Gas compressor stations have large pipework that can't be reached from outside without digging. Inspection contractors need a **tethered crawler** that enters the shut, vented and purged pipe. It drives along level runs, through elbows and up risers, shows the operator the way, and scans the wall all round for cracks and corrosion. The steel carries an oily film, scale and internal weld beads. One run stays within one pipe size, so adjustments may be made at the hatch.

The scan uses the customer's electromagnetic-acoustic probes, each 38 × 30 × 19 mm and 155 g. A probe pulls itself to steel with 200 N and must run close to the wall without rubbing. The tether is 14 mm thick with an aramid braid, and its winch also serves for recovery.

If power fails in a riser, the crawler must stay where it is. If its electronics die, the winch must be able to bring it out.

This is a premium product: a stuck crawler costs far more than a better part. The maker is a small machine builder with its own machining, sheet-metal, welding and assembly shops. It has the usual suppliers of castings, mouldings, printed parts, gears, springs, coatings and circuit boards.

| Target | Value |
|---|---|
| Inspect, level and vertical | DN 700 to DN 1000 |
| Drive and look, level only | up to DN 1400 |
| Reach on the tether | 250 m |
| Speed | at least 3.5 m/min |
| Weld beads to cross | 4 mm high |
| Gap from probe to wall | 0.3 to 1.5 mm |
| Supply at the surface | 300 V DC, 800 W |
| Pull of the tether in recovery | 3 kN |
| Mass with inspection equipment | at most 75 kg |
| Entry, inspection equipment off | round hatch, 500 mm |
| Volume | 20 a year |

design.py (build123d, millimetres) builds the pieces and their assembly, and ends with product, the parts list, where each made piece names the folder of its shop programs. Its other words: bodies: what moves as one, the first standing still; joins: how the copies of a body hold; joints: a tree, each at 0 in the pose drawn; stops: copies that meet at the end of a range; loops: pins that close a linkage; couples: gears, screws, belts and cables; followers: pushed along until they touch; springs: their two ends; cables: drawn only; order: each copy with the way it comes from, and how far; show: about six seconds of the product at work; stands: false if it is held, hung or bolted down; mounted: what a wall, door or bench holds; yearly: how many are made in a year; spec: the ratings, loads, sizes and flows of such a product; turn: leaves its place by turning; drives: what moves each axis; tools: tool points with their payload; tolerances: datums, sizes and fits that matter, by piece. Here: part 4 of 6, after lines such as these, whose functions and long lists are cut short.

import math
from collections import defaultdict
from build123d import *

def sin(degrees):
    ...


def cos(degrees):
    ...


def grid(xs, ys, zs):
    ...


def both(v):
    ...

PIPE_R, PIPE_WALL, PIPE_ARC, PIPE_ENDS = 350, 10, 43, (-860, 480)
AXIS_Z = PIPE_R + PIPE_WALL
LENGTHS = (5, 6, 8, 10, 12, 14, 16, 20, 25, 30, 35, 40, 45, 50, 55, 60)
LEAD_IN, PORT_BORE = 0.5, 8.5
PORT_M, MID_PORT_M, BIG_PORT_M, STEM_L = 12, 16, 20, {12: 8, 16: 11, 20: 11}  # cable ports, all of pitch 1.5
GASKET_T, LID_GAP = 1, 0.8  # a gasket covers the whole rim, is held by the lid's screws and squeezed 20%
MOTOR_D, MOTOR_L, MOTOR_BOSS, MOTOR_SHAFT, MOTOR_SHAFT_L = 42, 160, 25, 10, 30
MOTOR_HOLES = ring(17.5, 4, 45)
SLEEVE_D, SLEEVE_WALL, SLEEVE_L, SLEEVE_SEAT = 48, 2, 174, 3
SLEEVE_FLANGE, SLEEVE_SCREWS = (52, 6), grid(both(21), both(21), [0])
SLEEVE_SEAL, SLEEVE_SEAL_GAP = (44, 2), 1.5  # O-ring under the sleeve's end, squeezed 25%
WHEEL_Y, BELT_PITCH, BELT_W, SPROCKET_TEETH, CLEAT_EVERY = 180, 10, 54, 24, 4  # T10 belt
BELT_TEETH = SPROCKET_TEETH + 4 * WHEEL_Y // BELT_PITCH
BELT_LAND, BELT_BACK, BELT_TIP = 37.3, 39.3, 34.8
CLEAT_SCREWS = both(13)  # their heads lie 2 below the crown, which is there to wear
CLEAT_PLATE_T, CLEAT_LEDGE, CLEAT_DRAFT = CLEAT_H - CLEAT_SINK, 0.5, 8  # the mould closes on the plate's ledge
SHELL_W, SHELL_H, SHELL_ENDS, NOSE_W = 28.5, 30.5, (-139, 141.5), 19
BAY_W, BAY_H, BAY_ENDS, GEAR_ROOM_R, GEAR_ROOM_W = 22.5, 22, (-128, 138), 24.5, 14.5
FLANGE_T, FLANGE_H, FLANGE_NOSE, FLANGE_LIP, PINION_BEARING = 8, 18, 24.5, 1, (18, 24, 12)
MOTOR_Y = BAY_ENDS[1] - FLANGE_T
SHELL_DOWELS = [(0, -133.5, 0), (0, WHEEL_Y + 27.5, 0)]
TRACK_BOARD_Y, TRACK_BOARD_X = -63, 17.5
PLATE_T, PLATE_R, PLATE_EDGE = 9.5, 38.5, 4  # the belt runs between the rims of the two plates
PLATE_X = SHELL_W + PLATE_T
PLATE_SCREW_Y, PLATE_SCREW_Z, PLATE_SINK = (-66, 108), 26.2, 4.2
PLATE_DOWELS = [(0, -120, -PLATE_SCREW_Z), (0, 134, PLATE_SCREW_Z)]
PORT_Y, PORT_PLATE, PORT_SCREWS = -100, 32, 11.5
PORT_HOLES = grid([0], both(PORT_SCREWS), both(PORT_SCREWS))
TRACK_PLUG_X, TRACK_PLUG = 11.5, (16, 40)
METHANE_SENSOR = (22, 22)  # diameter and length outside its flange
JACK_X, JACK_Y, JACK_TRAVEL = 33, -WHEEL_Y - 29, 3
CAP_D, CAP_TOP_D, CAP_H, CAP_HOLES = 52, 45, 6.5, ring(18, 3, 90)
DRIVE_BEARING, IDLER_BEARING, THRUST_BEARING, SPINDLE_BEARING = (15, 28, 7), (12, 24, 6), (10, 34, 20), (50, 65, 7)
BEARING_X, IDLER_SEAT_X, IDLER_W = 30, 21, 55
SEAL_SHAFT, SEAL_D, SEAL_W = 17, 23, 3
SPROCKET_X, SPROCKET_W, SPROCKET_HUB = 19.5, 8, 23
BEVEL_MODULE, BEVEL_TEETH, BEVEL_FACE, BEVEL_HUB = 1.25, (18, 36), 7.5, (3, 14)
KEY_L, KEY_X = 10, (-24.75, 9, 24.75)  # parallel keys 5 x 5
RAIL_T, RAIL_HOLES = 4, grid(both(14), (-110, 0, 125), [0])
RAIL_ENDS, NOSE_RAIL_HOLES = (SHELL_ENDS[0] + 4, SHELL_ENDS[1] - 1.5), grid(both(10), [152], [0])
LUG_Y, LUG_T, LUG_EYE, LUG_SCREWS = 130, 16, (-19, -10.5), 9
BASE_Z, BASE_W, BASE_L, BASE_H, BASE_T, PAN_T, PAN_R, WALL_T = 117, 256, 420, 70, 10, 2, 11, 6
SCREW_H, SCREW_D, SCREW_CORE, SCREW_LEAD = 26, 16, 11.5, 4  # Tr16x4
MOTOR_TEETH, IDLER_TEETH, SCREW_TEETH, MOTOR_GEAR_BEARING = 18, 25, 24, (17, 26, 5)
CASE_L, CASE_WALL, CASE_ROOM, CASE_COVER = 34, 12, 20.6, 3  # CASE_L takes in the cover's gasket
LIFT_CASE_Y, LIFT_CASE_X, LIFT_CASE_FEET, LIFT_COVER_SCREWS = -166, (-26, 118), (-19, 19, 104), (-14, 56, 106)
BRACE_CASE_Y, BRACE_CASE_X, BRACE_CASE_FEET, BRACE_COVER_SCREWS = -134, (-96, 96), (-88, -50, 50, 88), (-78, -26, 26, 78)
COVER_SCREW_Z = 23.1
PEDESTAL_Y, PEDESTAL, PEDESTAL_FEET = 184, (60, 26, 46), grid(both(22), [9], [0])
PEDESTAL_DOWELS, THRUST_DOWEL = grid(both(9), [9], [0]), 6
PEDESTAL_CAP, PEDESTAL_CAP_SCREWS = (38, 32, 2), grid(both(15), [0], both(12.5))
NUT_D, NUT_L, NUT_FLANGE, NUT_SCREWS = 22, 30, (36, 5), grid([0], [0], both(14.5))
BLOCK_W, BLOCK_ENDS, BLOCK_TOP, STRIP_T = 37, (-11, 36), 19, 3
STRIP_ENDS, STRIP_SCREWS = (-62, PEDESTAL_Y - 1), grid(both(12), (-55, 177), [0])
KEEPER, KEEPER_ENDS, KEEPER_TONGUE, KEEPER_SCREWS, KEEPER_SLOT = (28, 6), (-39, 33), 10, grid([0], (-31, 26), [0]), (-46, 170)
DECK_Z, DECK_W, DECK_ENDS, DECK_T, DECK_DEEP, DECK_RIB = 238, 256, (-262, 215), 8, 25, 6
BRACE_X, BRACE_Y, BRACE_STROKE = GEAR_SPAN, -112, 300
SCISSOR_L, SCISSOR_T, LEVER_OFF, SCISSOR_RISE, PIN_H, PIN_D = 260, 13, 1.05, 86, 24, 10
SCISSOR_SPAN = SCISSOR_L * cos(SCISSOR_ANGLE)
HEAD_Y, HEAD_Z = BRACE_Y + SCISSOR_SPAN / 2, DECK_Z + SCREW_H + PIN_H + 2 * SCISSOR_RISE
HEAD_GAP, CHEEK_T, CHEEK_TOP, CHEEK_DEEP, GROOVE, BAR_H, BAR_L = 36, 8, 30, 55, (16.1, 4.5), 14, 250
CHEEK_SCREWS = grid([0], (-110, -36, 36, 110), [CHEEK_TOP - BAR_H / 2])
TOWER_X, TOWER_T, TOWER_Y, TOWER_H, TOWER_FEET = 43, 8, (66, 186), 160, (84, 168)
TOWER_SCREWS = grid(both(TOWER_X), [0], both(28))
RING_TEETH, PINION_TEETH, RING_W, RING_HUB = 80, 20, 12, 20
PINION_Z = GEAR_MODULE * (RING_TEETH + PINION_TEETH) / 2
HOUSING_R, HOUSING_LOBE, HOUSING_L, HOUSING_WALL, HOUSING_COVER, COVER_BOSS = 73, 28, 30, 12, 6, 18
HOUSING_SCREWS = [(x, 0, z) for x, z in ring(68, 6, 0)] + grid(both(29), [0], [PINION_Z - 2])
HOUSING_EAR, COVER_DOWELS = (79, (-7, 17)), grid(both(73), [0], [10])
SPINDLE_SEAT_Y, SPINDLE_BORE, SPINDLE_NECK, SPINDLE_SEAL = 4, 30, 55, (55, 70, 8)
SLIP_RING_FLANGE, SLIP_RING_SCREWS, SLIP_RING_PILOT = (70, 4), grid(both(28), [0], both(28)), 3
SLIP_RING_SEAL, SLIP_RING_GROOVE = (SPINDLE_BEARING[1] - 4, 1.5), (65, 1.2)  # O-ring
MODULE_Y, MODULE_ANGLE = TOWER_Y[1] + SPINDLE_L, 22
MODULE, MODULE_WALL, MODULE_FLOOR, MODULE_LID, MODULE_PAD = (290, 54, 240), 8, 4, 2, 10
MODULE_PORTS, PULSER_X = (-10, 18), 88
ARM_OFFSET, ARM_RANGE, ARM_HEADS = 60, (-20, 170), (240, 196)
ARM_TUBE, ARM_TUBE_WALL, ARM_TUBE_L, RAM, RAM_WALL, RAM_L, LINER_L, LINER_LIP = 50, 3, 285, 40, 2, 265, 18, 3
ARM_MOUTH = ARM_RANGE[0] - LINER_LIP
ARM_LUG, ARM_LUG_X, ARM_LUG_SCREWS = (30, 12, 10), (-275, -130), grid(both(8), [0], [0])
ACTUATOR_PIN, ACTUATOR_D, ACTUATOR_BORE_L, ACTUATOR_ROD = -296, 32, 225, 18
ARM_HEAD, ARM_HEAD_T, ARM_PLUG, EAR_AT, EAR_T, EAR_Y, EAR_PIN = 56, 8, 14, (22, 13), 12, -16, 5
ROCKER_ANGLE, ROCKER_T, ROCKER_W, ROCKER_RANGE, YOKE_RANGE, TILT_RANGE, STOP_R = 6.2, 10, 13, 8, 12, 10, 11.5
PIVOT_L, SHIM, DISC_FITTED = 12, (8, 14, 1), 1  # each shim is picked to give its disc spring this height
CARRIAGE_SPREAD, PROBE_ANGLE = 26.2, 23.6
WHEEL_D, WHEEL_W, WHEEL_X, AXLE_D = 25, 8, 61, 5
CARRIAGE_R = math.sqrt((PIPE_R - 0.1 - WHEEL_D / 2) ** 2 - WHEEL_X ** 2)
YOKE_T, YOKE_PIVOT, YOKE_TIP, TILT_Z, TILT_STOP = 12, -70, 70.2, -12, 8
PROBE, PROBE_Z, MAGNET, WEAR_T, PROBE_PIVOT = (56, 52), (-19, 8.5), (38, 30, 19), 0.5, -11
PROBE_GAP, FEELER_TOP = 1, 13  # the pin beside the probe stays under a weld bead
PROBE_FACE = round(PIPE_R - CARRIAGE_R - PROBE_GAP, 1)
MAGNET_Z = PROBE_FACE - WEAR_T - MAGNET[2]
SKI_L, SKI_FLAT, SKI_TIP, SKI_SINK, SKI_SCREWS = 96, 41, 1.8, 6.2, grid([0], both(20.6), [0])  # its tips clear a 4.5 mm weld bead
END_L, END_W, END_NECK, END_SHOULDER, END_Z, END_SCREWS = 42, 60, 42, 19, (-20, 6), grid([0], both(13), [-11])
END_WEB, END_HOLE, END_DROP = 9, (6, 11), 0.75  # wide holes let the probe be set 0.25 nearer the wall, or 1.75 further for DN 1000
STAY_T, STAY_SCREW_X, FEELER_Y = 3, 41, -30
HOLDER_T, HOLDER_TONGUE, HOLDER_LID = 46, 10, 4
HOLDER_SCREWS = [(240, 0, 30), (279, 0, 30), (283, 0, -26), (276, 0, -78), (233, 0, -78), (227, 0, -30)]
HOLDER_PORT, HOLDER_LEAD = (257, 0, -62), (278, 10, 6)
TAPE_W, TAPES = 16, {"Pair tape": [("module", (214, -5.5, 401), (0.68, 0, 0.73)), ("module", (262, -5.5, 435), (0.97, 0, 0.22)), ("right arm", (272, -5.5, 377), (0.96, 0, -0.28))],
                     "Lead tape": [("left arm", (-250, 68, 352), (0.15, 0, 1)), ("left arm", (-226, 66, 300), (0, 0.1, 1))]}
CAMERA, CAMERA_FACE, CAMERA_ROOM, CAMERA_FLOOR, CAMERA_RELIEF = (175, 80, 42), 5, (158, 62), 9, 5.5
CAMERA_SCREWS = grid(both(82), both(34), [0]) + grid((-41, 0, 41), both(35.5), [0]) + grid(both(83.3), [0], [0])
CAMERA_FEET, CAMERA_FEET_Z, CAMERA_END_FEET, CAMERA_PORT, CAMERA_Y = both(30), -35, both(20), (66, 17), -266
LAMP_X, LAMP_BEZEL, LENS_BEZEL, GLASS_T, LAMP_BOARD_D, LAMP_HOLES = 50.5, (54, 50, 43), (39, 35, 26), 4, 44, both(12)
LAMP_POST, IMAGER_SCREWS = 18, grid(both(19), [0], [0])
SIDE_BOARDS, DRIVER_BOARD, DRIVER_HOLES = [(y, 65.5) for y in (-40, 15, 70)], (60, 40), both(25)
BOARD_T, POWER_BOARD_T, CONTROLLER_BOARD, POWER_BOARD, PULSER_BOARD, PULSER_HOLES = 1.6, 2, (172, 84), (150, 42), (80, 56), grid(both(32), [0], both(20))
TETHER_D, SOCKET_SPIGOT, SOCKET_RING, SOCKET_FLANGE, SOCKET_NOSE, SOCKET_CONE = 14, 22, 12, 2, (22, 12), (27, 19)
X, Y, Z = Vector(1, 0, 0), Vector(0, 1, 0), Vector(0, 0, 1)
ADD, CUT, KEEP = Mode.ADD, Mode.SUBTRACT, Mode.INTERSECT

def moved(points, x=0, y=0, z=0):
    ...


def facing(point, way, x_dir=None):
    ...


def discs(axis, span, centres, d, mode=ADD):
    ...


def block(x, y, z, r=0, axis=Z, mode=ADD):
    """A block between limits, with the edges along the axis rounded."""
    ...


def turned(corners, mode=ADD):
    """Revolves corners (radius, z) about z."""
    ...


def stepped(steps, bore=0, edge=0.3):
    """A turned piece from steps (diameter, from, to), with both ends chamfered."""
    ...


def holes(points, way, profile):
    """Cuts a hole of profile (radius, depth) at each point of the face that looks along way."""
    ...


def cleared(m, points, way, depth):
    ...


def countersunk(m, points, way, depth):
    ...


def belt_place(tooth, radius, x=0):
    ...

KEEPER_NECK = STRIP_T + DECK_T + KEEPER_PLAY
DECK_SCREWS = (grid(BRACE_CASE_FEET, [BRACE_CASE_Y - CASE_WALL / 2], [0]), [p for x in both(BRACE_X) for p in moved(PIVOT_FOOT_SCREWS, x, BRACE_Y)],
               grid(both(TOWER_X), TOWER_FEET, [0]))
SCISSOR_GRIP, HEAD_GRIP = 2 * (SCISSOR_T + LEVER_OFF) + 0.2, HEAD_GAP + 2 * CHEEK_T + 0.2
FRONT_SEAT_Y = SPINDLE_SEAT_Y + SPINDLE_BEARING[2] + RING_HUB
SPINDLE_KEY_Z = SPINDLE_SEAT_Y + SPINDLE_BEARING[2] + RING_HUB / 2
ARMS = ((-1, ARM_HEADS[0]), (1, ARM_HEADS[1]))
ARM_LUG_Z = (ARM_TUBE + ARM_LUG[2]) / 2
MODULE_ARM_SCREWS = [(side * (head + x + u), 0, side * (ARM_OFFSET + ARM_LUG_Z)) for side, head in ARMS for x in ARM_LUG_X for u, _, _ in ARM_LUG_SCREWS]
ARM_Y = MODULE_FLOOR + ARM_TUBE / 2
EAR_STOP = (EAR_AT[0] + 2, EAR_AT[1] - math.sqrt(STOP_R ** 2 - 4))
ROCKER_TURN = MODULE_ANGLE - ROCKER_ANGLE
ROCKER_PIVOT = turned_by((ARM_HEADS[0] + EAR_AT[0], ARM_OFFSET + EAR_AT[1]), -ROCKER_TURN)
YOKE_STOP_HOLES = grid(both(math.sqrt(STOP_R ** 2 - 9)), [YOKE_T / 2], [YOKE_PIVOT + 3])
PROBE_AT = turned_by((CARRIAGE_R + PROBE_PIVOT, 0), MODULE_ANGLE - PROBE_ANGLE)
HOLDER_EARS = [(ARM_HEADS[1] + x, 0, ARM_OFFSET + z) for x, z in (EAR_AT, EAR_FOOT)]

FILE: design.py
def make_transducer():
    with BuildPart() as magnet:
        block(both(MAGNET[0] / 2), both(MAGNET[1] / 2), (0, MAGNET[2]), 4)
    return magnet.part


def screwed_module(size, points):
    with BuildPart() as module:
        block(both(size[0] / 2), both(size[1] / 2), (0, size[2]), 2)
        cleared(3, points, -Z, size[2])
    return module.part


def make_imager():
    with BuildPart() as camera:
        block(both(23), both(12), (0, 20), 2)
        stepped([(16, 19, 23), (24, 23, CAMERA[2] - CAMERA_FLOOR)], edge=1)
        holes([(0, 0, CAMERA[2] - CAMERA_FLOOR)], Z, [(9, 0), (4, 2.5)])
        cleared(3, IMAGER_SCREWS, -Z, 20)
    return camera.part


def make_lamp_optic():
    with BuildPart() as optic:
        turned([(0, 3), (3, 3), (3, 0), (6, 0), (8.5, 9), (8.5, 11), (0, 11)])
    return optic.part


def window(d):
    with BuildPart() as glass:
        stepped([(d + 3, -GLASS_T, 0)])
    return glass.part


def plug(*steps, m=PORT_M):
    """A panel connector with its threaded stem; steps are (diameter, length) outward from the wall."""
    z, rows = 0, [(m, -STEM_L[m], 0)]
    for d, length in steps:
        rows.append((d, z, z + length))
        z += length
    stepped(rows, edge=0.8)


def straight_plug(*steps, m=PORT_M):
    with BuildPart() as connector:
        plug(*steps, m=m)
    return connector.part


def m12_plug():
    return straight_plug((18, 4), (14, 3), (17, 11), (13, 8))


def m17_plug():
    return straight_plug((20, 4), (17, 3), (20, 14), (13, 7), m=MID_PORT_M)


def round_plug():
    return straight_plug((24, 6), (19, 6), (16, 8), m=MID_PORT_M)


def make_elbow_plug():
    with BuildPart() as connector:
        plug((18, 18))
        with Locations((0, 0, 18)):
            Sphere(13)
        discs(X, (0, 24), [(0, 18)], 15)
    return connector.part


def make_angle_socket():
    with BuildPart() as connector:
        plug((15, 14))
        discs(X, (-9, 15), [(0, 18)], 21)
    return connector.part


def plug_shell(*steps):
    z, rows = 0, []
    for d, length in steps:
        rows.append((d, z, z + length))
        z += length
    with BuildPart() as shell:
        stepped(rows, edge=1)
    return shell.part


def make_track_socket():
    """A flanged right-angle socket with its plug, which lies along the track."""
    d, length = TRACK_PLUG
    with BuildPart() as connector:
        block((0, 3), both(PORT_PLATE / 2), both(PORT_PLATE / 2), 3, X)
        discs(X, (-PLATE_T, 3), [(0, 0)], 12.9)
        block((3, TRACK_PLUG_X + d / 2), both(d / 2), both(d / 2), 3)
        for across, span in ((d - 3, (0, length - 8)), (d, (12, length - 12)), (10, (length - 8, length))):
            discs(Y, span, [(TRACK_PLUG_X, 0)], across)
        countersunk(3, moved(PORT_HOLES, 3), X, 3)
    return connector.part


def make_methane_sensor():
    """Closes the top track's spare port; the gas enters by the filter in its end."""
    d, length = METHANE_SENSOR
    with BuildPart() as sensor:
        block((0, 3), both(PORT_PLATE / 2), both(PORT_PLATE / 2), 3, X)
        discs(X, (-PLATE_T, 3), [(0, 0)], 12.9)
        discs(X, (3, length + 3), [(0, 0)], d)
        discs(X, (length + 2, length + 3), [(0, 0)], d - 6, CUT)
        countersunk(3, moved(PORT_HOLES, 3), X, 3)
    return sensor.part


def tape(bore):
    with BuildPart() as wrap:
        stepped([(bore + 3, *both(TAPE_W / 2))], bore)
    return wrap.part


def make_tether_boot():
    r, (nose, depth) = TETHER_D / 2, SOCKET_NOSE
    with BuildPart() as boot:
        turned([(r, depth), (nose / 2, depth), (nose / 2, 0), (16, 0), (16, depth), (9, 50), (r, 50)])
    return boot.part


# ---------------------------------------------------------------- where the pieces go, and in which order
PLACES, BODIES, JOINS, SCREWS = defaultdict(list), defaultdict(list), [], {}
JOINTS, LOOPS, COUPLES, FOLLOWERS, STOPS, SPRINGS, DRIVES, TOOLS = [], [], [], [], [], [], [], []
HERE, WAY_OUT = Location(), PIPE_ENDS[1] + BASE_L / 2 + 40  # the splay is set outside the pipe


def listed(vector):
    return [round(v, 4) + 0.0 for v in vector]


class Group:
    """A sub-assembly: it places copies in its own frame and notes the steps that put it together."""
    count = defaultdict(int)

    def __init__(self, name, frame, body):
        Group.count[name] += 1
        self.name, self.frame, self.body, self.steps = f"{name} {Group.count[name]}", frame, body, []

    def point(self, p):
        return listed((self.frame * Pos(p)).position)

    def way(self, v):
        return listed((self.frame * Pos(v)).position - self.frame.position)

    def copy(self, piece, at=HERE, body=None):
        PLACES[piece].append(self.frame * at)
        name = f"{piece}-{len(PLACES[piece])}"
        BODIES[body or self.body].append(name)
        return name

    def step(self, names, way=None, travel=80, **how):
        self.steps.append({"put": names, **({"from": self.way(way), "travel": travel} if way else {}), **how})

    def put(self, piece, at=HERE, way=None, travel=80, body=None, **joins):
        name = self.copy(piece, at, body)
        self.step([name], way, travel)
        JOINS.extend([name, other, kind] for kind, other in joins.items())
        return name

    def each(self, piece, places, way, travel=60, body=None, **joins):
        names = [self.copy(piece, at, body) for at in places]
        self.step(names, way, travel)
        JOINS.extend([name, other, kind] for name in names for kind, other in joins.items())
        return names

    def inner(self, name, at=HERE, body=None):
        return Group(name, self.frame * at, body or self.body)

    def fit(self, group, way=None, travel=120):
        self.steps.append({"group": group.name, "steps": group.steps})
        self.step(["@" + group.name], way, travel)

    def screws(self, kind, m, points, way, grip, bite=None, body=None):
        """Screws whose heads bear at the points; the longest that bites no deeper than asked."""
        length = max(v for v in LENGTHS if v <= grip + (bite or 1.72 * m) + 0.01)
        piece = f"{kind} screw M{m}x{length}"
        SCREWS[piece] = kind, m, length
        return self.each(piece, [facing(p, way) for p in points], way, length + 3, body)

    def bearing(self, size, at, way, housing, shaft, travel=40, seat_by="glue"):
        """housing and shaft: (copy, body) of each ring. The inner one is pressed on; an outer one that stands still is set in retaining compound."""
        rings = [self.copy(f"Bearing {size} {side} ring", at, body) for side, (_, body) in (("outer", housing), ("inner", shaft))]
        self.step(rings, way, travel)
        JOINS.extend([name, seat_of, kind] for name, (seat_of, _), kind in zip(rings, (housing, shaft), (seat_by, "press")) if seat_of)
        return rings

    def joint(self, name, kind, on, at, axis, moves=None, **more):
        JOINTS.append({"name": name, "type": kind, "on": on, "moves": moves or name, "at": self.point(at), "axis": self.way(axis), **more})

    def loop(self, first, second, at, axis, **more):
        LOOPS.append({"between": [first, second], "at": self.point(at), "axis": self.way(axis), **more})


def stops(joint, limits, *pair):
    STOPS.extend({"joint": joint, "at": v, "between": list(pair)} for v in limits)


def couple(follows, drive, pair, **how):
    COUPLES.append({"follows": follows, "drive": drive, "between": list(pair), **how})


def gearmotor(group, kind, at, axis, key_way, rotor, way=None):
    """Puts a gearmotor with its face at a point, and gives its shaft a joint."""
    case = group.copy(f"{kind} motor", facing(at, axis, X))
    shaft = group.copy(f"{kind} motor shaft", facing(at, axis, key_way), rotor)
    group.step([case, shaft], way, 50)
    group.joint(rotor, "hinge", group.body, at, axis)
    return case, shaft


def sleeve(group, at, way, plug_piece):
    """The motor's cover, which comes off by four screws. The motor's lead is plugged in at the open end, before the cap closes it."""
    cover = group.inner("motor cover", facing(at, way, X))
    group.put("Sleeve seal", facing(Vector(at) + way * SLEEVE_SEAL_GAP / 2, way, X), way, MOTOR_L + 5)
    tube = cover.put("Motor sleeve", Pos(0, 0, SLEEVE_SEAL_GAP))
    cover.put("Sleeve flange", Pos(0, 0, SLEEVE_SEAT), -Z, 15, glue=tube)
    group.fit(cover, way, SLEEVE_L + 5)
    cover.steps = group.steps
    cover.screws("Cap", 3, moved(SLEEVE_SCREWS, z=SLEEVE_SEAT + SLEEVE_FLANGE[1]), Z, SLEEVE_FLANGE[1])
    end = cover.inner("sleeve end", Pos(0, 0, SLEEVE_SEAL_GAP + SLEEVE_L))
    end.put("Sleeve cap", glue=tube)
    end.put(plug_piece, Pos(0, 0, 4), Z, 15)
    cover.fit(end, Z, 15)


def thrust_dowels(group, points, plate):
    group.each(f"Dowel {THRUST_DOWEL}x12", [Pos(x, y, z - 6) for x, y, z in points], -Z, 25, press=plate)


def driver_board(group, at, way, along):
    group.put("Driver board", facing(at, way, along), way, 60)
    group.screws("Cap", 3, [Vector(at) + along * u + way * BOARD_T for u in DRIVER_HOLES], way, BOARD_T)


def build_track(name, frame, mounts, first_cleat, lugs):
    """mounts: the sides (-1, 1) that have a mounting plate; the first of them has the socket."""
    body, rotor, idler = f"{name} track frame", f"{name} track motor", f"{name} track idler"
    wheel, track = f"{name} track", Group("track", frame, body)
    flip = {1: HERE, -1: Rot(0, 180, 0)}
    shells, sprockets = {1: track.put("Track shell")}, {}

    axle = track.inner("drive shaft", facing((0, WHEEL_Y, 0), X, Z), wheel)
    shaft = axle.put("Drive shaft")
    axle.put("Key 5x10", Pos(SEAL_SHAFT / 2 - 3, 0, KEY_X[1]), X, 15, press=shaft)
    bevel = axle.put("Bevel wheel", HERE, Z, 45, glue=shaft)
    track.fit(axle, -X, 80)

    drive = track.inner("track motor")
    motor = gearmotor(drive, "Track", (0, MOTOR_Y, 0), Y, X, rotor)
    nose = drive.inner("motor flange", Pos(0, MOTOR_Y, 0))
    flange = nose.put("Motor flange")
    nose.put("Needle bearing", facing((0, FLANGE_NOSE - FLANGE_LIP, 0), -Y), -Y, 30, press=flange)
    drive.fit(nose, Y, 40)
    drive.screws("Cap", 4, [(u, BAY_ENDS[1] - 4.2, v) for u, v in MOTOR_HOLES], Y, FLANGE_T - 4.2)
    pinion = drive.put("Bevel pinion", facing((0, WHEEL_Y, 0), -Y, X), Y, 25, rotor, glue=motor[1])
    track.fit(drive, -X, 80)
    driver_board(track, (TRACK_BOARD_X, TRACK_BOARD_Y, 0), -X, Y)
    track.each("Dowel 3x10", [facing(p, X) for p in moved(SHELL_DOWELS, -5)], -X, 15, press=shells[1])
    # The board's supply lead is plugged in now and left hanging out of the port, where it later plugs into the back of the socket
    shells[-1] = track.put("Track shell", flip[-1], -X, 50)  # flange sealant, not drawn, closes the halves and the two ports
    track.put("Nose rail", HERE, Y, 80)
    for side in both(1):
        out = X * side
        track.screws("Cap", 3, [(side * (SHELL_W - 3.2), MOTOR_Y + FLANGE_T / 2, 0)], out, SHELL_W - BAY_W - 3.2, 5.3)
        track.put("Shaft seal", facing((side * (NOSE_W - LEAD_IN - SEAL_W), WHEEL_Y, 0), out), out, 30, press=shells[side])
        track.each("Dowel 4x16", [flip[side] * facing(p, -X) for p in moved(PLATE_DOWELS, PLATE_X)], out, 20, press=shells[side])
        track.put("Key 5x10", facing((side * KEY_X[2], WHEEL_Y, DRIVE_BEARING[0] / 2 - 3), X, Z), Z, 40, wheel, press=shaft)
        sprockets[side] = track.put("Sprocket", facing((side * SPROCKET_X, WHEEL_Y, 0), out, Z), out, 30, wheel)
        track.put("Slide rail", flip[side] * Pos(0, 0, SHELL_H), Z * side, 20)
        track.screws("Flat", 3, moved(RAIL_HOLES + NOSE_RAIL_HOLES, z=side * (SHELL_H + RAIL_T)), Z * side, RAIL_T, 4)

    plates = {}
    for side in (1, -1):
        cheek = track.inner("side plate", flip[side] * Pos(SHELL_W, 0, 0))
        plates[side] = cheek.put("Mounting plate" if side in mounts else "Outer plate")
        if lugs and side in mounts:
            for y in both(LUG_Y):
                plates["lug", y] = cheek.put("Splay lug", Pos(PLATE_T, y, 0) * (Rot(0, 0, 180) if side > 0 else Rot(0, 180, 0)), X, 20)
            cheek.screws("Flat", 5, grid([0], both(LUG_Y), both(LUG_SCREWS)), -X, PLATE_T, 6.5)
        track.fit(cheek, X * side, 50)
        if side > 0:
            roll = track.inner("idler", facing((0, -WHEEL_Y, 0), X, Y))
            pin = roll.put("Idler axle")
            drum = roll.put("Idler", HERE, Z, 70, idler)
            for end in both(1):
                roll.bearing("6901", facing((0, 0, end * IDLER_SEAT_X), Z * end), Z * end, (drum, idler), (pin, body), 25, "press")
            track.fit(roll, -X, 90)
            belt = track.put("Track belt", HERE, -X, 80)
    for side in both(1):
        cheek = track.inner("outside", flip[side] * Pos(PLATE_X, 0, 0))
        cheek.steps = track.steps
        cheek.screws("Cap", 4, grid([-PLATE_SINK], PLATE_SCREW_Y, [PLATE_SCREW_Z]), X, PLATE_X - PLATE_SINK)
        cheek.screws("Cap", 4, grid([-PLATE_SINK], PLATE_SCREW_Y, [-PLATE_SCREW_Z]), X, PLATE_T - PLATE_SINK)
        cheek.screws("Cap", 4, [(JACK_X - PLATE_X, JACK_Y, 0)], -Y, -JACK_Y - WHEEL_Y)
        cheek.bearing("6902", facing((BEARING_X - PLATE_X, WHEEL_Y, 0), X), X, (plates[side], body), (shaft, wheel), 20)
        cheek.put("Bearing cap", facing((0, WHEEL_Y, 0), X, Z) * Rot(0, 0, 180), X, 15)
        cheek.screws("Flat", 3, [(CAP_H, WHEEL_Y + v, u) for u, v in CAP_HOLES], X, CAP_H, 5.5)
        cheek.put("Track socket" if side == mounts[0] else "Port cover" if lugs else "Methane sensor", Pos(0, PORT_Y, 0) * Rot(0 if lugs else 180, 0, 0), X, 20)
        cheek.screws("Flat", 3, moved(PORT_HOLES, 3, PORT_Y), X, 3)
    for tooth in range(first_cleat, BELT_TEETH, CLEAT_EVERY):
        at, out = belt_place(tooth, BELT_BACK)
        cleat = track.inner("cleat", facing(at, out, X))
        cleat.put("Cleat", HERE, Z, 10, overmould=cleat.put("Cleat plate"))
        track.fit(cleat, out, 12)
        track.screws("Button", 3, [Vector(at) + X * x + out * CLEAT_PLATE_T for x in CLEAT_SCREWS], out, CLEAT_PLATE_T, 4)

    track.joint(wheel, "hinge", body, (0, WHEEL_Y, 0), -X)
    track.joint(idler, "hinge", body, (0, -WHEEL_Y, 0), -X)
    couple(rotor, wheel, (pinion, bevel), ratio=-BEVEL_TEETH[1] / BEVEL_TEETH[0])
    for sprocket in sprockets.values():
        couple(idler, wheel, (drum, sprocket), belt=belt)
    DRIVES.append({"joint": wheel, "by": list(motor), "rated": 20, "peak": 31, "speed": 105, "brake": True})
    return track, plates


def build_screw_drive(group, plate, name, case_y, floor, screws, motor_x, idlers, blocks):
    """A gear case, its motor, and lead screws that run forward to their pedestals. blocks: (piece, y, body) for each screw."""
    z, kind, rotor = floor + SCREW_H, name.capitalize(), f"{name} motor"
    under = floor - (BASE_T if name == "lift" else DECK_T)
    box = group.inner("gear case", Pos(0, case_y, z))
    case = box.put(f"{kind} gear case")
    # The thrust bearing alone locates each screw: this one slides in its seat as the frame flexes
    rear = [box.bearing("6900", facing((x, 0, 0), -Y), Y, (None, group.body), (None, f"{body} screw")) for x, (_, _, body) in zip(screws, blocks)]
    box.each("Dowel 10x32", [facing((x, -1, 0), -Y) for x in idlers], -Y, 50, press=case)
    key_way = Vector(cos(180 / MOTOR_TEETH), 0, sin(180 / MOTOR_TEETH))
    motor = gearmotor(box, "Screw", (motor_x, -SLEEVE_SEAT, 0), -Y, key_way, rotor, Y)
    box.screws("Cap", 4, [(motor_x + u, 4.2 - CASE_WALL, v) for u, v in MOTOR_HOLES], -Y, CASE_WALL - SLEEVE_SEAT - 4.2, 7.2)
    sleeve(box, (motor_x, -SLEEVE_SEAT, 0), Y, f"{kind} plug")
    group.fit(box, Z, 80)
    group.screws("Cap", 5, grid(LIFT_CASE_FEET if name == "lift" else BRACE_CASE_FEET, [case_y - CASE_WALL / 2], [under]), -Z, floor - under)
    gear_at = lambda x, tooth=X: facing((x, case_y - CASE_WALL - 0.2, z), -Y, tooth)
    gears = {}
    for x, (piece, y, body), rings in zip(screws, blocks, rear):
        spindle = f"{body} screw"
        group.put("Slide strip", Pos(x, 0, floor), Y, 260)
        group.screws("Flat", 3, moved(STRIP_SCREWS, x, 0, floor + STRIP_T), Z, STRIP_T)
        unit = group.inner("lead screw", Pos(x, 0, z), body)
        screw = unit.copy(f"{kind} screw", facing((0, case_y, 0), Y, X), spindle)
        nut = unit.copy(f"{kind} nut", facing((0, y + BLOCK_ENDS[1], 0), Y, Z))
        unit.step([screw, nut])
        unit.put(piece, Pos(0, y, 0), -Y, 400)
        unit.screws("Cap", 3, moved(NUT_SCREWS, y=y + BLOCK_ENDS[1] + NUT_FLANGE[1]), Y, NUT_FLANGE[1])
        group.fit(unit, Y, 440)
        JOINS.append([rings[1], screw, "press"])
        end = group.inner("pedestal", Pos(x, PEDESTAL_Y, floor))
        pedestal = end.put("Pedestal")
        end.bearing("ZKLN1034", facing((0, 0, SCREW_H), Y), -Y, (pedestal, group.body), (screw, spindle))
        group.fit(end, Y, 40)
        end.steps = group.steps
        end.put("Bearing nut", facing((0, THRUST_BEARING[2], SCREW_H), Y), Y, 15, spindle)
        end.put("Pedestal cap" if name == "lift" else "Open pedestal cap", Pos(0, PEDESTAL[1], SCREW_H), Y, 10)
        end.screws("Button", 3, moved(PEDESTAL_CAP_SCREWS, 0, PEDESTAL[1] + PEDESTAL_CAP[2], SCREW_H), Y, PEDESTAL_CAP[2])
        thrust_dowels(group, moved(PEDESTAL_DOWELS, x, PEDESTAL_Y, floor), plate)
        group.screws("Cap", 8, moved(PEDESTAL_FEET, x, PEDESTAL_Y, under), -Z, floor - under)
        if name == "brace":
            sole, grip = floor + STRIP_T + 0.05, KEEPER_NECK + KEEPER[1]
            group.put("Keeper", Pos(x, y, sole), -Z, 30, body)
            group.screws("Flat", 5, moved(KEEPER_SCREWS, x, y, sole - grip), -Z, grip, 8, body)
        key = group.copy("Key 3x16", facing((x + MOTOR_SHAFT / 2 - 1.8, case_y - 23, z), Y, X), spindle)
        group.step([key], path=[group.way(X * 3), group.way(-Y * 40)])
        JOINS.append([key, screw, "press"])
        gears[x] = group.put("Drive gear", gear_at(x), -Y, 30, spindle, glue=screw), spindle, SCREW_TEETH
        group.joint(spindle, "hinge", group.body, (x, case_y, z), -Y)
        couple(spindle, body, (screw, nut), ratio=-360 / SCREW_LEAD, unit=True) if x == screws[0] else couple(body, spindle, (nut, screw), ratio=-SCREW_LEAD / 360, unit=True)
    gears[motor_x] = group.put("Motor gear", gear_at(motor_x, key_way), -Y, 30, rotor, glue=motor[1]), rotor, MOTOR_TEETH
    for k, x in enumerate(idlers):
        wheel = group.inner("idler gear", gear_at(x, X if x < motor_x else -X), f"{name} idler {k + 1}")
        gears[x] = wheel.put("Idler gear"), wheel.body, IDLER_TEETH
        wheel.put("Bush 10x20", Pos(0, 0, 0.8), -Z, 30, press=gears[x][0])
        group.fit(wheel, -Y, 30)
        group.joint(wheel.body, "hinge", group.body, (x, case_y - CASE_WALL, z), -Y)
    train = [gears[x] for x in sorted(gears)]
    for (driver, driving, teeth), (follower, following, mate) in zip(train, train[1:]):
        couple(following, driving, (follower, driver), ratio=-teeth / mate)
    if name == "lift":
        group.bearing("6803", facing((motor_x, case_y - CASE_L + 0.5, z), Y), -Y, ("Lift gear cover-1", group.body), (gears[motor_x][0], rotor), 15)
    group.put(f"{kind} gear gasket", facing((0, case_y - CASE_L + LID_GAP, z), -Y, X), -Y, 10)
    group.put(f"{kind} gear cover", Pos(0, case_y - CASE_L, z), -Y, 10)
    group.screws("Button", 3, grid(LIFT_COVER_SCREWS if name == "lift" else BRACE_COVER_SCREWS, [case_y - CASE_L - CASE_COVER], [z + v for v in both(COVER_SCREW_Z)]), -Y, LID_GAP + CASE_COVER)
    return motor


def lever_frame(start, end, x, side=1):
    """Frame of a lever that runs from start to end (y, z)."""
    along = Vector(0, end[0] - start[0], end[1] - start[1]).normalized()
    return facing((x, *start), (X * side).cross(along), X * side)


def build_scissor(deck, name, side):
    x, low, out = side * BRACE_X, DECK_Z + SCREW_H + PIN_H, X * side
    rear, front = ([(y, low + k * SCISSOR_RISE) for k in range(3)] for y in (BRACE_Y, BRACE_Y + SCISSOR_SPAN))
    crossings = [(HEAD_Y, low + k * SCISSOR_RISE) for k in (0.5, 1.5)]
    a, b, c, d, head, nut = (f"{name} {part}" for part in ("fixed lever", "pushed lever", "head lever", "rolling lever", "head", "brace nut"))
    legs = deck.inner("scissor")

    def pin(group, at, body, piece="Scissor pin", grip=SCISSOR_GRIP, clip_way=Z):
        group.put(piece, facing((x + side * grip / 2, *at), out), out, grip + 5, body)
        group.put("E clip", facing((x - side * grip / 2, *at), -out, clip_way), clip_way, 12, body)

    for body, start, end, layer in ((a, rear[0], front[1], -1), (b, front[0], rear[1], 1), (c, front[1], rear[2], 1), (d, rear[1], front[2], -1)):
        leg = legs.inner("lever", lever_frame(start, end, x, layer), body)
        lever = leg.put("Scissor lever")
        leg.each("Flanged bush", [facing((LEVER_OFF, k * SCISSOR_L / 2, 0), -X) for k in range(3)], -X, 20, press=lever)
        legs.fit(leg, X * layer if body != a else None, 40)
    for at, body in ((crossings[0], a), (front[1], a), (rear[1], b), (crossings[1], c)):
        pin(legs, at, body)
    legs.put("Roller pin", facing((x, *front[2]), X), X, 50, d)
    legs.put("Short spacer", facing((x - SCISSOR_T - LEVER_OFF - 0.05, *front[2]), -X), -X, 20, d)
    for way in both(1):
        legs.put("Groove roller", facing((x + way * HEAD_GAP / 2, *front[2]), X * way), X * way, 15, d)
    top = Pos(x, HEAD_Y, HEAD_Z)
    legs.put("Head cheek", top * Rot(0, 0, 180) * Pos(HEAD_GAP / 2, 0, 0), -X, 20, head)
    bar = legs.put("Head bar", top, Z, 30, head)
    legs.put("Head cheek", top * Pos(HEAD_GAP / 2, 0, 0), X, 20, head)
    for way in both(1):
        legs.screws("Flat", 4, moved(CHEEK_SCREWS, x + way * (HEAD_GAP / 2 + CHEEK_T), HEAD_Y, HEAD_Z), X * way, CHEEK_T, 8, head)
    legs.put("Long spacer", facing((x - 0.05, *rear[2]), -X), -Y, 40, head)
    legs.put("Short spacer", facing((x + SCISSOR_T + LEVER_OFF + 0.05, *rear[2]), X), -Y, 40, head)
    pin(legs, rear[2], head, "Head pin", HEAD_GRIP)
    deck.fit(legs, Z, 120)
    pin(deck, rear[0], deck.body)
    pin(deck, front[0], nut)
    for body, on, at in ((a, "deck", rear[0]), (b, nut, front[0]), (c, a, front[1]), (d, b, rear[1]), (head, c, rear[2])):
        deck.joint(body, "hinge", on, (x, *at), X)
    deck.loop(a, b, (x, *crossings[0]), X)
    deck.loop(c, d, (x, *crossings[1]), X)
    deck.loop(head, d, (x, *front[2]), X, type="slot", along=[0, 1, 0])
    return bar

def build_rotary_unit(deck):
    unit = deck.inner("rotary unit", Pos(0, TOWER_Y[1], AXIS_Z))
    housing = unit.put("Rotary housing")
    for x in both(TOWER_X):
        unit.put("Tower cheek", Pos(x, 0, DECK_Z - AXIS_Z), -Y, 20)
    unit.screws("Cap", 5, moved(TOWER_SCREWS, y=HOUSING_WALL - 5.2), Y, HOUSING_WALL - 5.2, 9.2)
    turn = 279 + MODULE_ANGLE * RING_TEETH / PINION_TEETH
    key_way = Vector(cos(turn), 0, sin(turn))
    motor = gearmotor(unit, "Rotary", (0, SLEEVE_SEAT, PINION_Z), Y, key_way, "rotary motor", -Y)
    unit.screws("Cap", 4, [(u, HOUSING_WALL - 4.2, PINION_Z + v) for u, v in MOTOR_HOLES], Y, HOUSING_WALL - SLEEVE_SEAT - 4.2, 7.2)
    sleeve(unit, (0, SLEEVE_SEAT, PINION_Z), -Y, "Rotary plug")
    pinion = unit.put("Rotary pinion", facing((0, HOUSING_WALL + 2, PINION_Z), Y, key_way), Y, 30, "rotary motor", glue=motor[1])
    unit.bearing("6803", facing((0, HOUSING_L + 0.5, PINION_Z), Y), Y, ("Rotary cover-1", "deck"), (pinion, "rotary motor"), 15)
    unit.each("Dowel 4x16", [facing(p, -Y) for p in moved(COVER_DOWELS, y=HOUSING_L + HOUSING_COVER)], Y, 20, press=housing)
    front = unit.inner("spindle")
    cover = front.put("Rotary cover", Pos(0, HOUSING_L, 0))
    front.put("Spindle seal", facing((0, HOUSING_L + COVER_BOSS - SPINDLE_SEAL[2], 0), Y), Y, 15, press=cover)
    axis = facing((0, 0, 0), Y, Vector(sin(MODULE_ANGLE), 0, cos(MODULE_ANGLE)))
    spindle = front.put("Spindle", axis, Y, 70, "module")
    front.bearing("61810", axis * Pos(0, 0, FRONT_SEAT_Y), -Y, (cover, "deck"), (spindle, "module"), 50)
    front.put("Key 5x16", axis * Pos(SPINDLE_BEARING[0] / 2 - 3, 0, SPINDLE_KEY_Z), Vector(sin(MODULE_ANGLE), 0, cos(MODULE_ANGLE)), 10, "module", press=spindle)
    gear = front.put("Ring gear", axis * Pos(0, 0, FRONT_SEAT_Y - RING_HUB), -Y, 40, "module")
    front.bearing("61810", axis * Pos(0, 0, SPINDLE_SEAT_Y), -Y, (housing, "deck"), (spindle, "module"), 20)
    front.put("Circlip", axis * Pos(0, 0, SPINDLE_SEAT_Y - 2), -Y, 10, "module")
    unit.fit(front, Y, 50)  # flange sealant, not drawn, closes this dowelled joint
    unit.screws("Cap", 4, moved(HOUSING_SCREWS, y=HOUSING_L + HOUSING_COVER), Y, HOUSING_COVER)
    unit.put("Slip ring seal", facing((0, SLIP_RING_GROOVE[1] / 2, 0), -Y), -Y, 10)
    unit.step([unit.copy("Slip ring", facing((0, 0, 0), -Y, X)), unit.copy("Slip ring rotor", axis * Rot(180, 0, 0), "module")], -Y, 150)
    unit.screws("Cap", 3, moved(SLIP_RING_SCREWS, y=-SLIP_RING_FLANGE[1]), -Y, SLIP_RING_FLANGE[1])
    deck.fit(unit, Z, 260)
    deck.screws("Cap", 5, moved(DECK_SCREWS[2], z=DECK_Z - DECK_T), -Z, DECK_T)
    unit.joint("turn", "hinge", "deck", (0, HOUSING_L, 0), Y, "module")
    couple("rotary motor", "turn", (pinion, gear), ratio=-RING_TEETH / PINION_TEETH)
    DRIVES.append({"joint": "turn", "by": list(motor), "rated": 36, "peak": 55, "speed": 18, "brake": True})
    return spindle


def build_carriage(parent, name, frame):
    car = parent.inner("carriage", frame, name)
    housing = car.put("Probe housing")
    transducer = car.put("Transducer", Pos(0, 0, MAGNET_Z), Z, 30, glue=housing)  # the resin also pots its lead in the housing's hole
    car.put("Wear sheet", Pos(0, 0, PROBE_FACE - WEAR_T), Z, 10, glue=transducer)
    car.put("Dowel 4x28", Pos(0, FEELER_Y, FEELER_TOP - 28), Z, 30, press=housing)
    ends = []
    for k, turn in enumerate((0, 180)):
        end, wheels = car.inner("carriage end", Rot(0, 0, turn)), f"{name} wheels {k + 1}"
        ends.append(end.put("Carriage end"))
        for side in both(1):
            end.put("Bush 5x10", facing((WHEEL_X, side * (END_NECK / 2 - 10), 0), Y * side), Y * side, 15, press=ends[-1])
        axle = end.put("Dowel 5x65", facing((WHEEL_X, -32.5, 0), Y), Y, 70, wheels)
        for side in both(1):
            end.put("Carriage wheel", facing((WHEEL_X, side * (END_NECK + END_W) / 4, 0), Y * side), Y * side, 20, wheels, press=axle)
            end.put("Wheel stay", Pos(0, side * (END_W + STAY_T) / 2, 0), Y * side, 10)
            end.screws("Cap", 3, [(STAY_SCREW_X, side * (END_W / 2 + STAY_T), 0)], Y * side, STAY_T)
        end.joint(wheels, "hinge", name, (WHEEL_X, 0, 0), Y)
        car.fit(end, X * cos(turn), 20)
        end.steps = car.steps
        end.each("Washer", [facing(p, X) for p in moved(END_SCREWS, PROBE[0] / 2 + END_WEB)], X, END_L)
        end.screws("Cap", 4, moved(END_SCREWS, PROBE[0] / 2 + END_WEB + 0.8), X, END_WEB + 0.8)
    car.put("Probe ski", HERE, Z, 15)
    car.screws("Cap", 3, moved(SKI_SCREWS, z=PROBE_FACE - SKI_SINK), Z, PROBE_FACE - SKI_SINK - PROBE_Z[1], 5.5)
    return car, housing, ends


def friction_pivot(group, at, way, body, plate):
    """A shoulder screw with a disc spring: the joint stays where the wall has turned it."""
    spring = group.put("Disc spring", facing(Vector(at) + way * (PIVOT_L - DISC_FITTED), way), way, 10, body)
    group.put("Long pivot screw", facing(at, way), way, 25, body)
    return [spring, plate]


def toward_wall(angle, y):
    """Frame of a carriage that stands at the wall, so many degrees from x toward z."""
    return facing((CARRIAGE_R * cos(angle), y, CARRIAGE_R * sin(angle)), (cos(angle), 0, sin(angle)), (sin(angle), 0, -cos(angle)))


def build_module(robot):
    module = robot.inner("module", Pos(0, MODULE_Y, AXIS_Z) * Rot(0, MODULE_ANGLE, 0), "module")
    module.put("Module box")  # sealant, not drawn, closes it round the arm tubes and under their lugs, and the tubes' ends to the actuators
    for side, reach in ARMS:
        name = "left arm" if side < 0 else "right arm"
        base = Rot(0, 90 - 90 * side, 0)
        arm = module.inner("arm", base * Pos(reach, ARM_Y, ARM_OFFSET))
        ram = arm.inner("ram", body=name)
        tube = ram.put("Arm ram")
        liner = ram.put("Arm liner", Pos(ARM_MOUTH, 0, 0), X, 60, "module")
        shoe = ram.put("Ram shoe", Pos(-RAM_L, 0, 0), -X, 60, glue=tube)
        head = ram.put("Ram head", HERE, X, 30)
        ram.put("Dowel 4x40", facing((-ARM_PLUG / 2, -RAM / 2, 11), Y), Y, 45, press=head)
        stop = ram.put(f"Dowel {EAR_PIN}x16", facing((EAR_STOP[0], EAR_Y - 8, EAR_STOP[1]), Y), Y, 25, press=head)
        if side < 0:
            ram.put("Shim", facing((EAR_AT[0], EAR_Y, EAR_AT[1]), Y), Y, 10)
        arm.fit(ram)
        guide = arm.put("Arm tube", HERE, -X, 300, glue=liner)
        arm.each("Arm lug", [Pos(x, -ARM_TUBE / 2, ARM_LUG_Z) for x in ARM_LUG_X], Z, 15, glue=guide)
        actuator = [arm.copy("Actuator"), arm.copy("Actuator rod", HERE, name)]
        arm.step(actuator, -X, 300)
        arm.screws("Cap", 5, [(ARM_HEAD_T - 5.2, 0, 0)], X, ARM_HEAD_T + ARM_PLUG - 5.2, body=name)
        arm.put("Dowel 6x50", facing((ACTUATOR_PIN, -ARM_TUBE / 2, 0), Y), Y, 55, press=guide)
        module.fit(arm, Y, 70)
        arm.joint(name, "slide", "module", (ARM_MOUTH, 0, 0), X, range=list(ARM_RANGE))
        stops(name, ARM_RANGE[:1], head, liner)
        stops(name, ARM_RANGE[1:], shoe, liner)
        DRIVES.append({"joint": name, "by": actuator, "rated": 600, "peak": 800, "speed": 10, "brake": True})  # its screw locks itself
        if side < 0:
            front = module.inner("rocker", base * Rot(0, -ROCKER_TURN, 0) * Pos(0, ARM_Y + EAR_Y + SHIM[2], 0), "rocker")
            pivot = Vector(ROCKER_PIVOT[0], 0, ROCKER_PIVOT[1])
            rocker = front.put("Rocker", Pos(pivot))
            for k, angle in enumerate(both(CARRIAGE_SPREAD)):
                yoke_body, car_body = f"yoke {k + 1}", f"carriage {k + 1}"
                fork = front.inner("yoke", toward_wall(angle, ROCKER_T + SHIM[2] + YOKE_T / 2), yoke_body)
                yoke = fork.put("Yoke")
                car, housing, ends = build_carriage(fork, car_body, HERE)
                fork.fit(car, Z, 60)
                for end in both(1):
                    fork.put("Dowel 4x16", facing((end * (YOKE_TIP - 8), 0, TILT_Z), X * end), X * end, 20, press=yoke)
                tilt = fork.put("Dowel 3x12", facing((YOKE_TIP - 4, 0, TILT_Z + TILT_STOP), X), X, 16, press=yoke)
                swing = fork.put("Dowel 3x16", facing(moved(YOKE_STOP_HOLES, y=-4)[k], -Y), -Y, 20, press=yoke)
                fork.put("Shim", facing((0, -YOKE_T / 2, YOKE_PIVOT), -Y), -Y, 10)
                front.fit(fork, Y, 60)
                fork.steps = front.steps
                drag = friction_pivot(fork, (0, -YOKE_T / 2, YOKE_PIVOT), -Y, yoke_body, rocker)
                fork.joint(yoke_body, "hinge", "rocker", (0, -YOKE_T / 2, YOKE_PIVOT), Y, range=list(both(YOKE_RANGE)), holds_by=drag)
                fork.joint(car_body, "hinge", yoke_body, (0, 0, TILT_Z), X, range=list(both(TILT_RANGE)), holds_by="load")
                stops(yoke_body, both(YOKE_RANGE), swing, rocker)
                stops(car_body, both(TILT_RANGE), tilt, ends[0])
            module.fit(front, Y, 100)
            front.steps = module.steps
            drag = friction_pivot(front, pivot - Y * SHIM[2], Y, name, rocker)
            front.joint("rocker", "hinge", name, pivot, Y, range=list(both(ROCKER_RANGE)), holds_by=drag)
            stops("rocker", both(ROCKER_RANGE), stop, rocker)
            TOOLS.append({"on": rocker, "at": front.point((CARRIAGE_R * cos(CARRIAGE_SPREAD), ROCKER_T, 0)), "payload_kg": 1})
        else:
            front = module.inner("holder", Pos(0, ARM_Y + EAR_Y, 0), name)
            holder = front.put("Probe holder")
            front.step([front.copy("Lead gland", facing(HOLDER_LEAD, -X, Z))], path=[front.way(-X * 10), front.way(-Y * 30)])
            front.put("Holder gasket", facing((0, 0, 0), -Y, X), -Y, 10)
            front.put("Holder lid", Pos(0, -LID_GAP, 0), -Y, 10)
            front.screws("Cap", 3, moved(HOLDER_SCREWS, y=-LID_GAP - HOLDER_LID), -Y, LID_GAP + HOLDER_LID, 5.2)
            front.put("Holder plug", facing(Vector(HOLDER_PORT) - Y * (LID_GAP + HOLDER_LID), -Y), -Y, 15)
            far = HOLDER_T - HOLDER_TONGUE - SHIM[2]
            car, housing, _ = build_carriage(front, "carriage 3", toward_wall(MODULE_ANGLE - PROBE_ANGLE, far - PROBE[1] / 2))
            swing = car.put("Dowel 3x16", facing((STOP_R, PROBE[1] / 2 - 8, PROBE_PIVOT), Y), Y, 20, press=housing)
            car.put("Shim", facing((0, PROBE[1] / 2, PROBE_PIVOT), Y), Y, 10)
            front.fit(car, -Y, 80)
            drag = friction_pivot(front, (PROBE_AT[0], far, PROBE_AT[1]), Y, "carriage 3", holder)
            module.fit(front, Y, 100)
            front.steps = module.steps
            front.screws("Cap", 6, moved(HOLDER_EARS, y=HOLDER_TONGUE), Y, HOLDER_TONGUE)
            front.joint("carriage 3", "hinge", name, (PROBE_AT[0], far, PROBE_AT[1]), Y, range=list(both(YOKE_RANGE)), holds_by=drag)
            stops("carriage 3", both(YOKE_RANGE), swing, holder)
            TOOLS.append({"on": housing, "at": car.point((0, 0, PROBE_FACE)), "payload_kg": 1})
    module.screws("Flat", 4, MODULE_ARM_SCREWS, -Y, MODULE_FLOOR, 8)
    for side in both(1):
        module.put("Pulser board", facing((side * PULSER_X, MODULE_PAD, 0), Y, X * side), Y, 60)
        module.screws("Cap", 3, moved(PULSER_HOLES, side * PULSER_X, MODULE_PAD + BOARD_T), Y, BOARD_T)
        module.each("Probe plug", [facing((side * MODULE[0] / 2, ARM_Y, -side * v), X * side) for v in MODULE_PORTS], X * side, 15)
    return module


def build_camera(parent, frame):
    camera = parent.inner("camera", frame)
    floor = CAMERA_FLOOR - CAMERA[2]
    camera.put("Camera housing")
    camera.put("Imager", Pos(0, 0, floor), Z, 40)
    camera.screws("Cap", 3, moved(IMAGER_SCREWS, z=floor + 20), Z, 20)
    for x in both(LAMP_X):
        camera.each("Short standoff", [Pos(x, y, floor) for y in LAMP_HOLES], Z, 40)
        lamp = camera.put("Lamp board", Pos(x, 0, floor + LAMP_POST), Z, 25)
        camera.screws("Button", 3, grid([x], LAMP_HOLES, [floor + LAMP_POST + BOARD_T]), Z, BOARD_T)
        camera.put("Lamp optic", Pos(x, 0, floor + LAMP_POST + BOARD_T), Z, 20, glue=lamp)
    camera.put("Camera gasket", HERE, Z, 20)
    front = camera.inner("camera face", Pos(0, 0, LID_GAP))
    face = front.put("Camera face")
    for kind, x in (("Lamp", -LAMP_X), ("Lens", 0), ("Lamp", LAMP_X)):
        frame = front.put(f"{kind} bezel", Pos(x, 0, CAMERA_FACE), Z, 15, glue=face)
        front.put(f"{kind} window", Pos(x, 0, CAMERA_FACE), -Z, 15, glue=frame)
    camera.fit(front, Z, 20)
    camera.screws("Cap", 2.5, moved(CAMERA_SCREWS, z=LID_GAP + CAMERA_FACE - 2.5), Z, LID_GAP + CAMERA_FACE - 2.5, 5.5)
    return camera


def camera_plug(parent, camera):
    camera.steps = parent.steps
    camera.put("Straight plug", facing((*CAMERA_PORT, -CAMERA[2]), -Z), -Z, 12)
